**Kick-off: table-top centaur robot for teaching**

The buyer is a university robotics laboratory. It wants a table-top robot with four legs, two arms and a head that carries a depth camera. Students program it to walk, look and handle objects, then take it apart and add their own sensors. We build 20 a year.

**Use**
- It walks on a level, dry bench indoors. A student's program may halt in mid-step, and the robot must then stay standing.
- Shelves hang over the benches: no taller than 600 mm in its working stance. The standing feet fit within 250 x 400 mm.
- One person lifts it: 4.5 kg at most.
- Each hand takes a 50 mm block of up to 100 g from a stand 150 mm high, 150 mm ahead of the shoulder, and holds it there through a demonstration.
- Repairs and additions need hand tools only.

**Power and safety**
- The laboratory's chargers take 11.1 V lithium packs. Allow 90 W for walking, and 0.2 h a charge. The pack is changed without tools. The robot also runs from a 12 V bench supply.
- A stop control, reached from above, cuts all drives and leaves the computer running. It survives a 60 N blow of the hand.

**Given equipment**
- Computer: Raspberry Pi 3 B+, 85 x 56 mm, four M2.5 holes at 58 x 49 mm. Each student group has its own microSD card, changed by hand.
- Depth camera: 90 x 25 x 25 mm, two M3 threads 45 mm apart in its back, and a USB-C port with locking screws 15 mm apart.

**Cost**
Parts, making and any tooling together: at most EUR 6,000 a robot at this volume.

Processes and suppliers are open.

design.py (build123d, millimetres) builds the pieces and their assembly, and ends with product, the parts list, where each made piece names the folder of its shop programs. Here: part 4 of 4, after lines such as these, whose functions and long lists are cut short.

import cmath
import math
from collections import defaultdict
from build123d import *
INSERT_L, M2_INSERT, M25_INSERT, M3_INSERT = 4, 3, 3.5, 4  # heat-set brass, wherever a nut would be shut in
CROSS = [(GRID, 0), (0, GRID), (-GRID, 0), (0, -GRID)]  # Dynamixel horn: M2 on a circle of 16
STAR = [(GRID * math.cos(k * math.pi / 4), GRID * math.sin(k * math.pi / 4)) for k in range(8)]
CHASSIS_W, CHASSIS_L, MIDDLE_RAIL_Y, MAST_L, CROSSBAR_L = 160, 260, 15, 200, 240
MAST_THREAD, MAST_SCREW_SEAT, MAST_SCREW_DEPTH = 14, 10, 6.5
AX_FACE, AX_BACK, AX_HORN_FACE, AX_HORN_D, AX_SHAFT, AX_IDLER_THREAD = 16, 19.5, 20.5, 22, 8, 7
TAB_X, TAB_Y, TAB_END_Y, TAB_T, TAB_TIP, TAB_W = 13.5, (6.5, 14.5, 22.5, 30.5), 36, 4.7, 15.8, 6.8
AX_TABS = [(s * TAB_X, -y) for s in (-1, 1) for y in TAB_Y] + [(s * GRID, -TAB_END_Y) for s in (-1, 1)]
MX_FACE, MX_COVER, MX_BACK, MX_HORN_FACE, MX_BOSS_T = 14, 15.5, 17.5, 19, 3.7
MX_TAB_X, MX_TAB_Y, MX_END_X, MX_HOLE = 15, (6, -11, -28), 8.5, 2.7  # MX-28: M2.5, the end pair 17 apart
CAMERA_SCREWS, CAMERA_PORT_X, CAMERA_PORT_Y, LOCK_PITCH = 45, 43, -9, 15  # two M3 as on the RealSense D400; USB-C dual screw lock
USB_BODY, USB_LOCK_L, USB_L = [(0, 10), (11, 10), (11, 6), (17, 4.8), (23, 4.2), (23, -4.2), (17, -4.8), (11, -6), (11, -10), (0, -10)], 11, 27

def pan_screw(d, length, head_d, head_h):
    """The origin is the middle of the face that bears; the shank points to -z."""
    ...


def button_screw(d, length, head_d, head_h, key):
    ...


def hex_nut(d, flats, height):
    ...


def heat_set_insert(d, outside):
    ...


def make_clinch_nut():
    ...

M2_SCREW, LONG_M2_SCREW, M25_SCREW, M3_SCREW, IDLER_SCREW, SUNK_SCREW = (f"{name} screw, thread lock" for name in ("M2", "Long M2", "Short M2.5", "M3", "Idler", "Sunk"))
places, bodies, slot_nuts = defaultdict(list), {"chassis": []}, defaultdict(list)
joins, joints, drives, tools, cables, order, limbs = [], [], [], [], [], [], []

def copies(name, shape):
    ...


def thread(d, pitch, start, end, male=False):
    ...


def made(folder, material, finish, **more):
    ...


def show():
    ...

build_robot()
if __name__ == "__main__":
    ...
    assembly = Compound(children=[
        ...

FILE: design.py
        *copies(M2_SCREW, pan_screw(2, 6, 4, 1.6)),  # M2 screw, thread lock
        *copies(LONG_M2_SCREW, pan_screw(2, 10, 4, 1.6)),  # Long M2 screw, thread lock
        *copies(M25_SCREW, button_screw(2.5, 6, 4.7, 1.4, 1.5)),  # Short M2.5 screw, thread lock
        *copies("M2.5 screw", pan_screw(2.5, 8, 5, 2.1)),  # M2.5 screw
        *copies("Tapping screw", pan_screw(2.2, 6.5, 4.2, 1.8)),  # Tapping screw
        *copies("M2 nut", hex_nut(2, 4, 1.6)),  # M2 nut
        *copies("Clinch nut", make_clinch_nut()),  # Clinch nut
        *copies("M2 insert", heat_set_insert(2, M2_INSERT)),  # M2 insert
        *copies("M2.5 insert", heat_set_insert(2.5, M25_INSERT)),  # M2.5 insert
        *copies("M3 insert", heat_set_insert(3, M3_INSERT)),  # M3 insert
    ])

    GREY, DARK, VIOLET, TEAL, BLUE, BLACK, ANODISED = "#8e908d plastic", "#6b6c69 plastic", "#7d7b9b plastic", "#13808f plastic", "#46586b plastic", "#262625 plastic", "#5c5e5b anodised aluminium"
    PROFILE_ALLOY, NYLON = "aluminium 6063-T6", "PA12"
    AX = "Dynamixel AX-12A bus servo 12 V 1.5 A, stall 1.5 N m, 59 rpm, gears 254:1, with potentiometer"
    MX = "Dynamixel MX-28T bus servo 12 V 1.4 A, stall 2.5 N m, 55 rpm, gears 193:1, with magnetic encoder"
    ROCKER = "snap-in rocker switch 12 V DC 16 A, panel hole 19.2 x 12.9"
    TIE = "cable tie 100 x 2.5, its tail cut off"
    product = {
        "name": "Centaur teaching robot with four legs and two arms",
        "yearly": 20,
        "pieces": {
            "Side rail": made("side_rail", PROFILE_ALLOY, ANODISED),
            "End rail": made("end_rail", PROFILE_ALLOY, ANODISED),
            "Middle rail": made("middle_rail", PROFILE_ALLOY, ANODISED),
            "Mast": made("mast", PROFILE_ALLOY, ANODISED, threads=[thread(5, 0.8, (0, 0, MAST_L / 2), (0, 0, MAST_L / 2 - MAST_THREAD))]),
            "Crossbar": made("crossbar", PROFILE_ALLOY, ANODISED),
            "Hip plate": made("hip_plate", NYLON, DARK),
            "Shoulder plate": made("shoulder_plate", NYLON, DARK),
            "Neck plate": made("neck_plate", NYLON, DARK),
            "Front tray": made("front_tray", NYLON, DARK),
            "Rear floor": made("rear_floor", NYLON, TEAL),
            "Battery holder": made("battery_holder", NYLON, DARK),
            "Battery bar": made("battery_bar", NYLON, TEAL),
            "Battery pad": made("battery_pad", "foam", "black rubber"),
            "Bus board": made("bus_board", "FR4", "green plastic"),
            "Board cover": made("board_cover", NYLON, DARK),
            "Wide fork": made("wide_fork", NYLON, VIOLET),
            "Thigh fork": made("thigh_fork", NYLON, GREY),
            "Shin fork": made("shin_fork", NYLON, GREY),
            "Knee fork": made("offset_fork", NYLON, GREY),
            "Claw fork": made("offset_fork", NYLON, VIOLET),
            "Short fork": made("short_fork", NYLON, VIOLET),
            "Side plate": made("side_plate", NYLON, GREY),
            "Idler plate": made("idler_plate", NYLON, GREY),
            "Thigh stop": made("thigh_stop", NYLON, GREY),
            "Servo bracket": made("servo_bracket", NYLON, VIOLET),
            "Knee bracket": made("servo_bracket", NYLON, GREY),
            "Head bracket": made("head_bracket", "aluminium 5052-H32", "#7d7b9b anodised aluminium"),
            "Shin spacer": made("shin_spacer", NYLON, VIOLET),
            "Idler bush": made("idler_bush", "acetal (POM)", BLACK),
            "Roll bush": made("idler_bush", "acetal (POM)", GREY),
            "Foot": made("foot", NYLON, BLUE),
            "Sole pad": made("sole_pad", "rubber NR", "black rubber"),
            "Strut": made("strut", NYLON, TEAL),
            "Moving finger": made("moving_finger", NYLON, TEAL),
            "Fixed finger": made("fixed_finger", NYLON, TEAL),
            "Pan bracket": made("pan_bracket", NYLON, DARK),
            "Camera holder": made("camera_holder", NYLON, GREY),
            "Servo case": {"bought": AX, "finish": BLACK, "material": "PA6-GF30", "grams": 51,
                           "threads": [thread(3, 0.5, (0, 0, -AX_BACK), (0, 0, AX_IDLER_THREAD - AX_BACK)), *[thread(2, 0.4, (x, y, s * AX_FACE), (x, y, s * (AX_FACE - TAB_T))) for x, y in AX_TABS for s in (-1, 1)]]},
            "Servo horn": {"bought": AX, "finish": BLACK, "material": "PA6-GF30", "grams": 3.6, "threads": [thread(2, 0.4, (x, y, AX_HORN_FACE), (x, y, AX_FACE + 0.1)) for x, y in CROSS]},
            "Head servo case": {"bought": MX, "finish": "#181818 plastic", "material": "PA6-GF30", "grams": 66,
                                "threads": [thread(2.5, 0.45, (x, -TAB_END_Y, s * MX_FACE), (x, -TAB_END_Y, s * (MX_FACE - MX_BOSS_T))) for x in (-MX_END_X, MX_END_X) for s in (-1, 1)]},
            "Head servo horn": {"bought": MX, "finish": ANODISED, "material": "aluminium 6061-T6", "grams": 6, "threads": [thread(2, 0.4, (x, y, MX_HORN_FACE), (x, y, MX_COVER + 0.1)) for x, y in STAR]},
            "Bus plug": {"bought": "keyed plug, Molex 5264 pattern, 3 pins, 3 A", "finish": "black plastic", "material": "PA6", "grams": 0.3},
            "Limb socket": {"bought": "keyed socket JST B3P-VH, 3 pins, 10 A", "finish": "white plastic", "material": "PA6", "grams": 0.9},
            "Limb plug": {"bought": "latching plug JST VHR-3N, 3 pins, 10 A", "finish": "white plastic", "material": "PA6", "grams": 1.1},
            "Pack socket": {"bought": "keyed socket XT30PW-M, 2 pins, 15 A, 30 A peak", "finish": "yellow plastic", "material": "PA6", "grams": 1.2},
            "Pack plug": {"bought": "keyed plug XT30U-F, 2 pins, 15 A, 30 A peak", "finish": "yellow plastic", "material": "PA6", "grams": 1},
            "Supply socket": {"bought": "keyed socket JST S4B-XH-A, 4 pins, 3 A", "finish": "white plastic", "material": "PA6", "grams": 0.5},
            "Supply plug": {"bought": "keyed plug JST XHP-4, 4 pins, 3 A", "finish": "white plastic", "material": "PA6", "grams": 0.3},
            "Header plug": {"bought": "plug 2 x 5 at 2.54 pitch, 3 A, keyed by one blind hole", "finish": "black plastic", "material": "PA6", "grams": 0.9},
            "Camera": {"bought": "USB depth camera 5 V 2 W, RealSense D400 size", "finish": "#9a9b98 paint", "material": "aluminium 6061-T6", "grams": 72,
                       "threads": [*[thread(3, 0.5, (s * CAMERA_SCREWS / 2, 0, 0), (s * CAMERA_SCREWS / 2, -4.5, 0)) for s in (-1, 1)],
                                   *[thread(2, 0.4, (CAMERA_PORT_X, CAMERA_PORT_Y, s * LOCK_PITCH / 2), (CAMERA_PORT_X - 5, CAMERA_PORT_Y, s * LOCK_PITCH / 2)) for s in (-1, 1)]]},
            "Camera plug": {"bought": "USB-C plug with dual screw lock", "finish": GREY, "material": "PVC", "grams": 5},
            "Lock screw": {"bought": "M2 thumb screw for a USB-C screw lock", "finish": "steel", "material": "stainless steel 304", "grams": 0.8, "threads": [thread(2, 0.4, (0, 0, -USB_LOCK_L), (0, 0, -USB_LOCK_L - 4), True)]},
            "Computer": {"bought": "Raspberry Pi 3 Model B+ computer 5 V 4 W", "finish": "#c3cba6 plastic", "material": "FR4", "grams": 48},
            "Card plug": {"bought": "microSD plug of an extension lead, on a flat ribbon", "finish": "black plastic", "material": "FR4", "grams": 0.4},
            "Card socket": {"bought": "microSD push-push socket in its case, on a flat ribbon", "finish": "black plastic", "material": "ABS", "grams": 2.5},
            "Memory card": {"bought": "microSD card 32 GB", "finish": "black plastic", "material": "ABS", "grams": 0.25},
            "Battery": {"bought": "LiPo battery 11.1 V 2.2 Ah 10 C, 96 x 52 x 16 over its wrap: three cells 505075, a 20 A protection board that reads its own thermistor, XT30 lead and balance lead",
                        "finish": "#55646a plastic", "material": "PVC", "grams": 150},
            "Computer plug": {"bought": "USB-A plug, angled upwards", "finish": GREY, "material": "PVC", "grams": 4},
            "Slot cover": {"bought": "cover strip for slot 6, cut to length", "finish": "black plastic", "material": "TPE", "grams": 0.2},
            "Bridge tie": {"bought": TIE, "finish": "black plastic", "material": "PA6", "grams": 0.15},
            "Plate tie": {"bought": TIE, "finish": "black plastic", "material": "PA6", "grams": 0.17},
            "Main switch": {"bought": ROCKER, "finish": "black plastic", "material": "PA6", "grams": 4},
            "Stop switch": {"bought": ROCKER, "finish": "#c0281e plastic", "material": "PA6", "grams": 4},
            "Switch receptacle": {"bought": "insulated flag receptacle for a tab 4.8 x 0.8, 16 A", "finish": "white plastic", "material": "PA6", "grams": 0.6},
            "Corner bracket": {"bought": "extruded corner bracket 35 x 35 x 14 for profile 20, slot 6", "finish": ANODISED, "material": PROFILE_ALLOY, "grams": 15.8},

            "Slot nut": {"bought": "T-slot nut M5 with spring ball, for slot 6", "finish": "zinc steel", "material": "mild steel S235", "grams": 2.2, "threads": [thread(5, 0.8, (0, 0, -0.8), (0, 0, -5.3))]},
            "Cap screw": {"bought": "ISO4762 M5x10", "finish": "blackened steel"},
            SUNK_SCREW: {"bought": "ISO10642 M5x10", "finish": "blackened steel"},
            "Mast screw": {"bought": "ISO7380 M5x25", "finish": "blackened steel"},
            IDLER_SCREW: {"bought": "ISO7380 M3x8", "finish": "blackened steel"},
            M3_SCREW: {"bought": "ISO7380 M3x6", "finish": "blackened steel"},
            M2_SCREW: {"bought": "ISO7045 M2x6"},
            LONG_M2_SCREW: {"bought": "ISO7045 M2x10"},
            M25_SCREW: {"bought": "ISO7380 M2.5x6"},
            "M2.5 screw": {"bought": "ISO7045 M2.5x8"},
            "Tapping screw": {"bought": "TAPPING 2.2x6.5"},
            "M2 nut": {"bought": "ISO4032 M2"},
            "Clinch nut": {"bought": "CLINCH M2.5"},
            "M2 insert": {"bought": "INSERT M2x4"},
            "M2.5 insert": {"bought": "INSERT M2.5x4"},
            "M3 insert": {"bought": "INSERT M3x4"},
        },
        "bodies": bodies,
        "joins": joins,
        "joints": joints,
        "limbs": limbs,
        "drives": drives,
        "tools": tools,
        "balances": True,  # it walks; without power it has no brakes, and sinks on its legs
        # Rails
        #   11.1 V, 15 A, 20 A for seconds: the pack or a 12 V bench supply at J1 (XT30), then the blade fuse F1. The pack is charged outside the robot, by its balance lead
        #   Drives: F1, the stop switch at J2, transistor Q2, shunt R18, and a fuse for each of the ports J3 to J9 (10 A): 8 A for a limb, 4 A for the head
        #     The stop cuts every drive and leaves the computer on. Q2 stays open when the stop is reset or the pack goes in; told to start, it raises the rail in 5 ms, with under 8 A
        #     The controller opens Q2 after a stop, on a flat pack and over 18 A, before the pack's protection (20 A) and its cells (22 A); from 14 A it lowers the servos' torque limits.
        #     So any one limb may stall while the others walk (13.6 A), but not all thirty servos at once
        #   Logic, 11.1 V, 2 A: F1, fuse F9, the main switch at J2. With it off, Q2 is open too
        #   5 V, 3 A: step-down converter on the logic rail, for the buzzer and, through fuse F10, the computer and its camera
        #   3.3 V, 0.1 A: regulator on the bus board, for its controller and the bus buffer
        # Each servo has its own motor driver and angle sensor, and no brake. Every servo lead is the stock flat one (ground, supply and data, AWG 22), and none is spliced:
        # a limb's leads are crimped together in its 10 A plug (1 mm2 a contact at most), and no lead or 3 A plug feeds more than two servos (2.8 A stalled)
        #   J5, J6, J8, J9: front left, rear left, front right and rear right leg, 6.9 A stalled; three leads: hip roll and hip pitch; knee; ankle roll and ankle pitch
        #   J3, J7: left and right arm, up the mast's rear slot, 5.6 A stalled; two leads: shoulder and elbow; wrist and grip
        #   J4: head pan and head tilt, up the same slot, 2.6 A stalled; one lead
        # Computer: four cores (5 V, ground, serial) from J10 to its header, and a ribbon from its card slot to the card's socket; its card is mounted read-only, so that a pack change does it no harm
        # Camera: USB to the computer. There is no fan.
        "cables": cables,
        "order": order,  # a bus plug goes in with its lead on it; the leads are laid and tied when the limb is whole
        "show": show(),
        "spec": {"size": [None, None, 520], "grams": 3500, "volts": 11.1, "watts": 90, "run_hours": 0.2},
    }
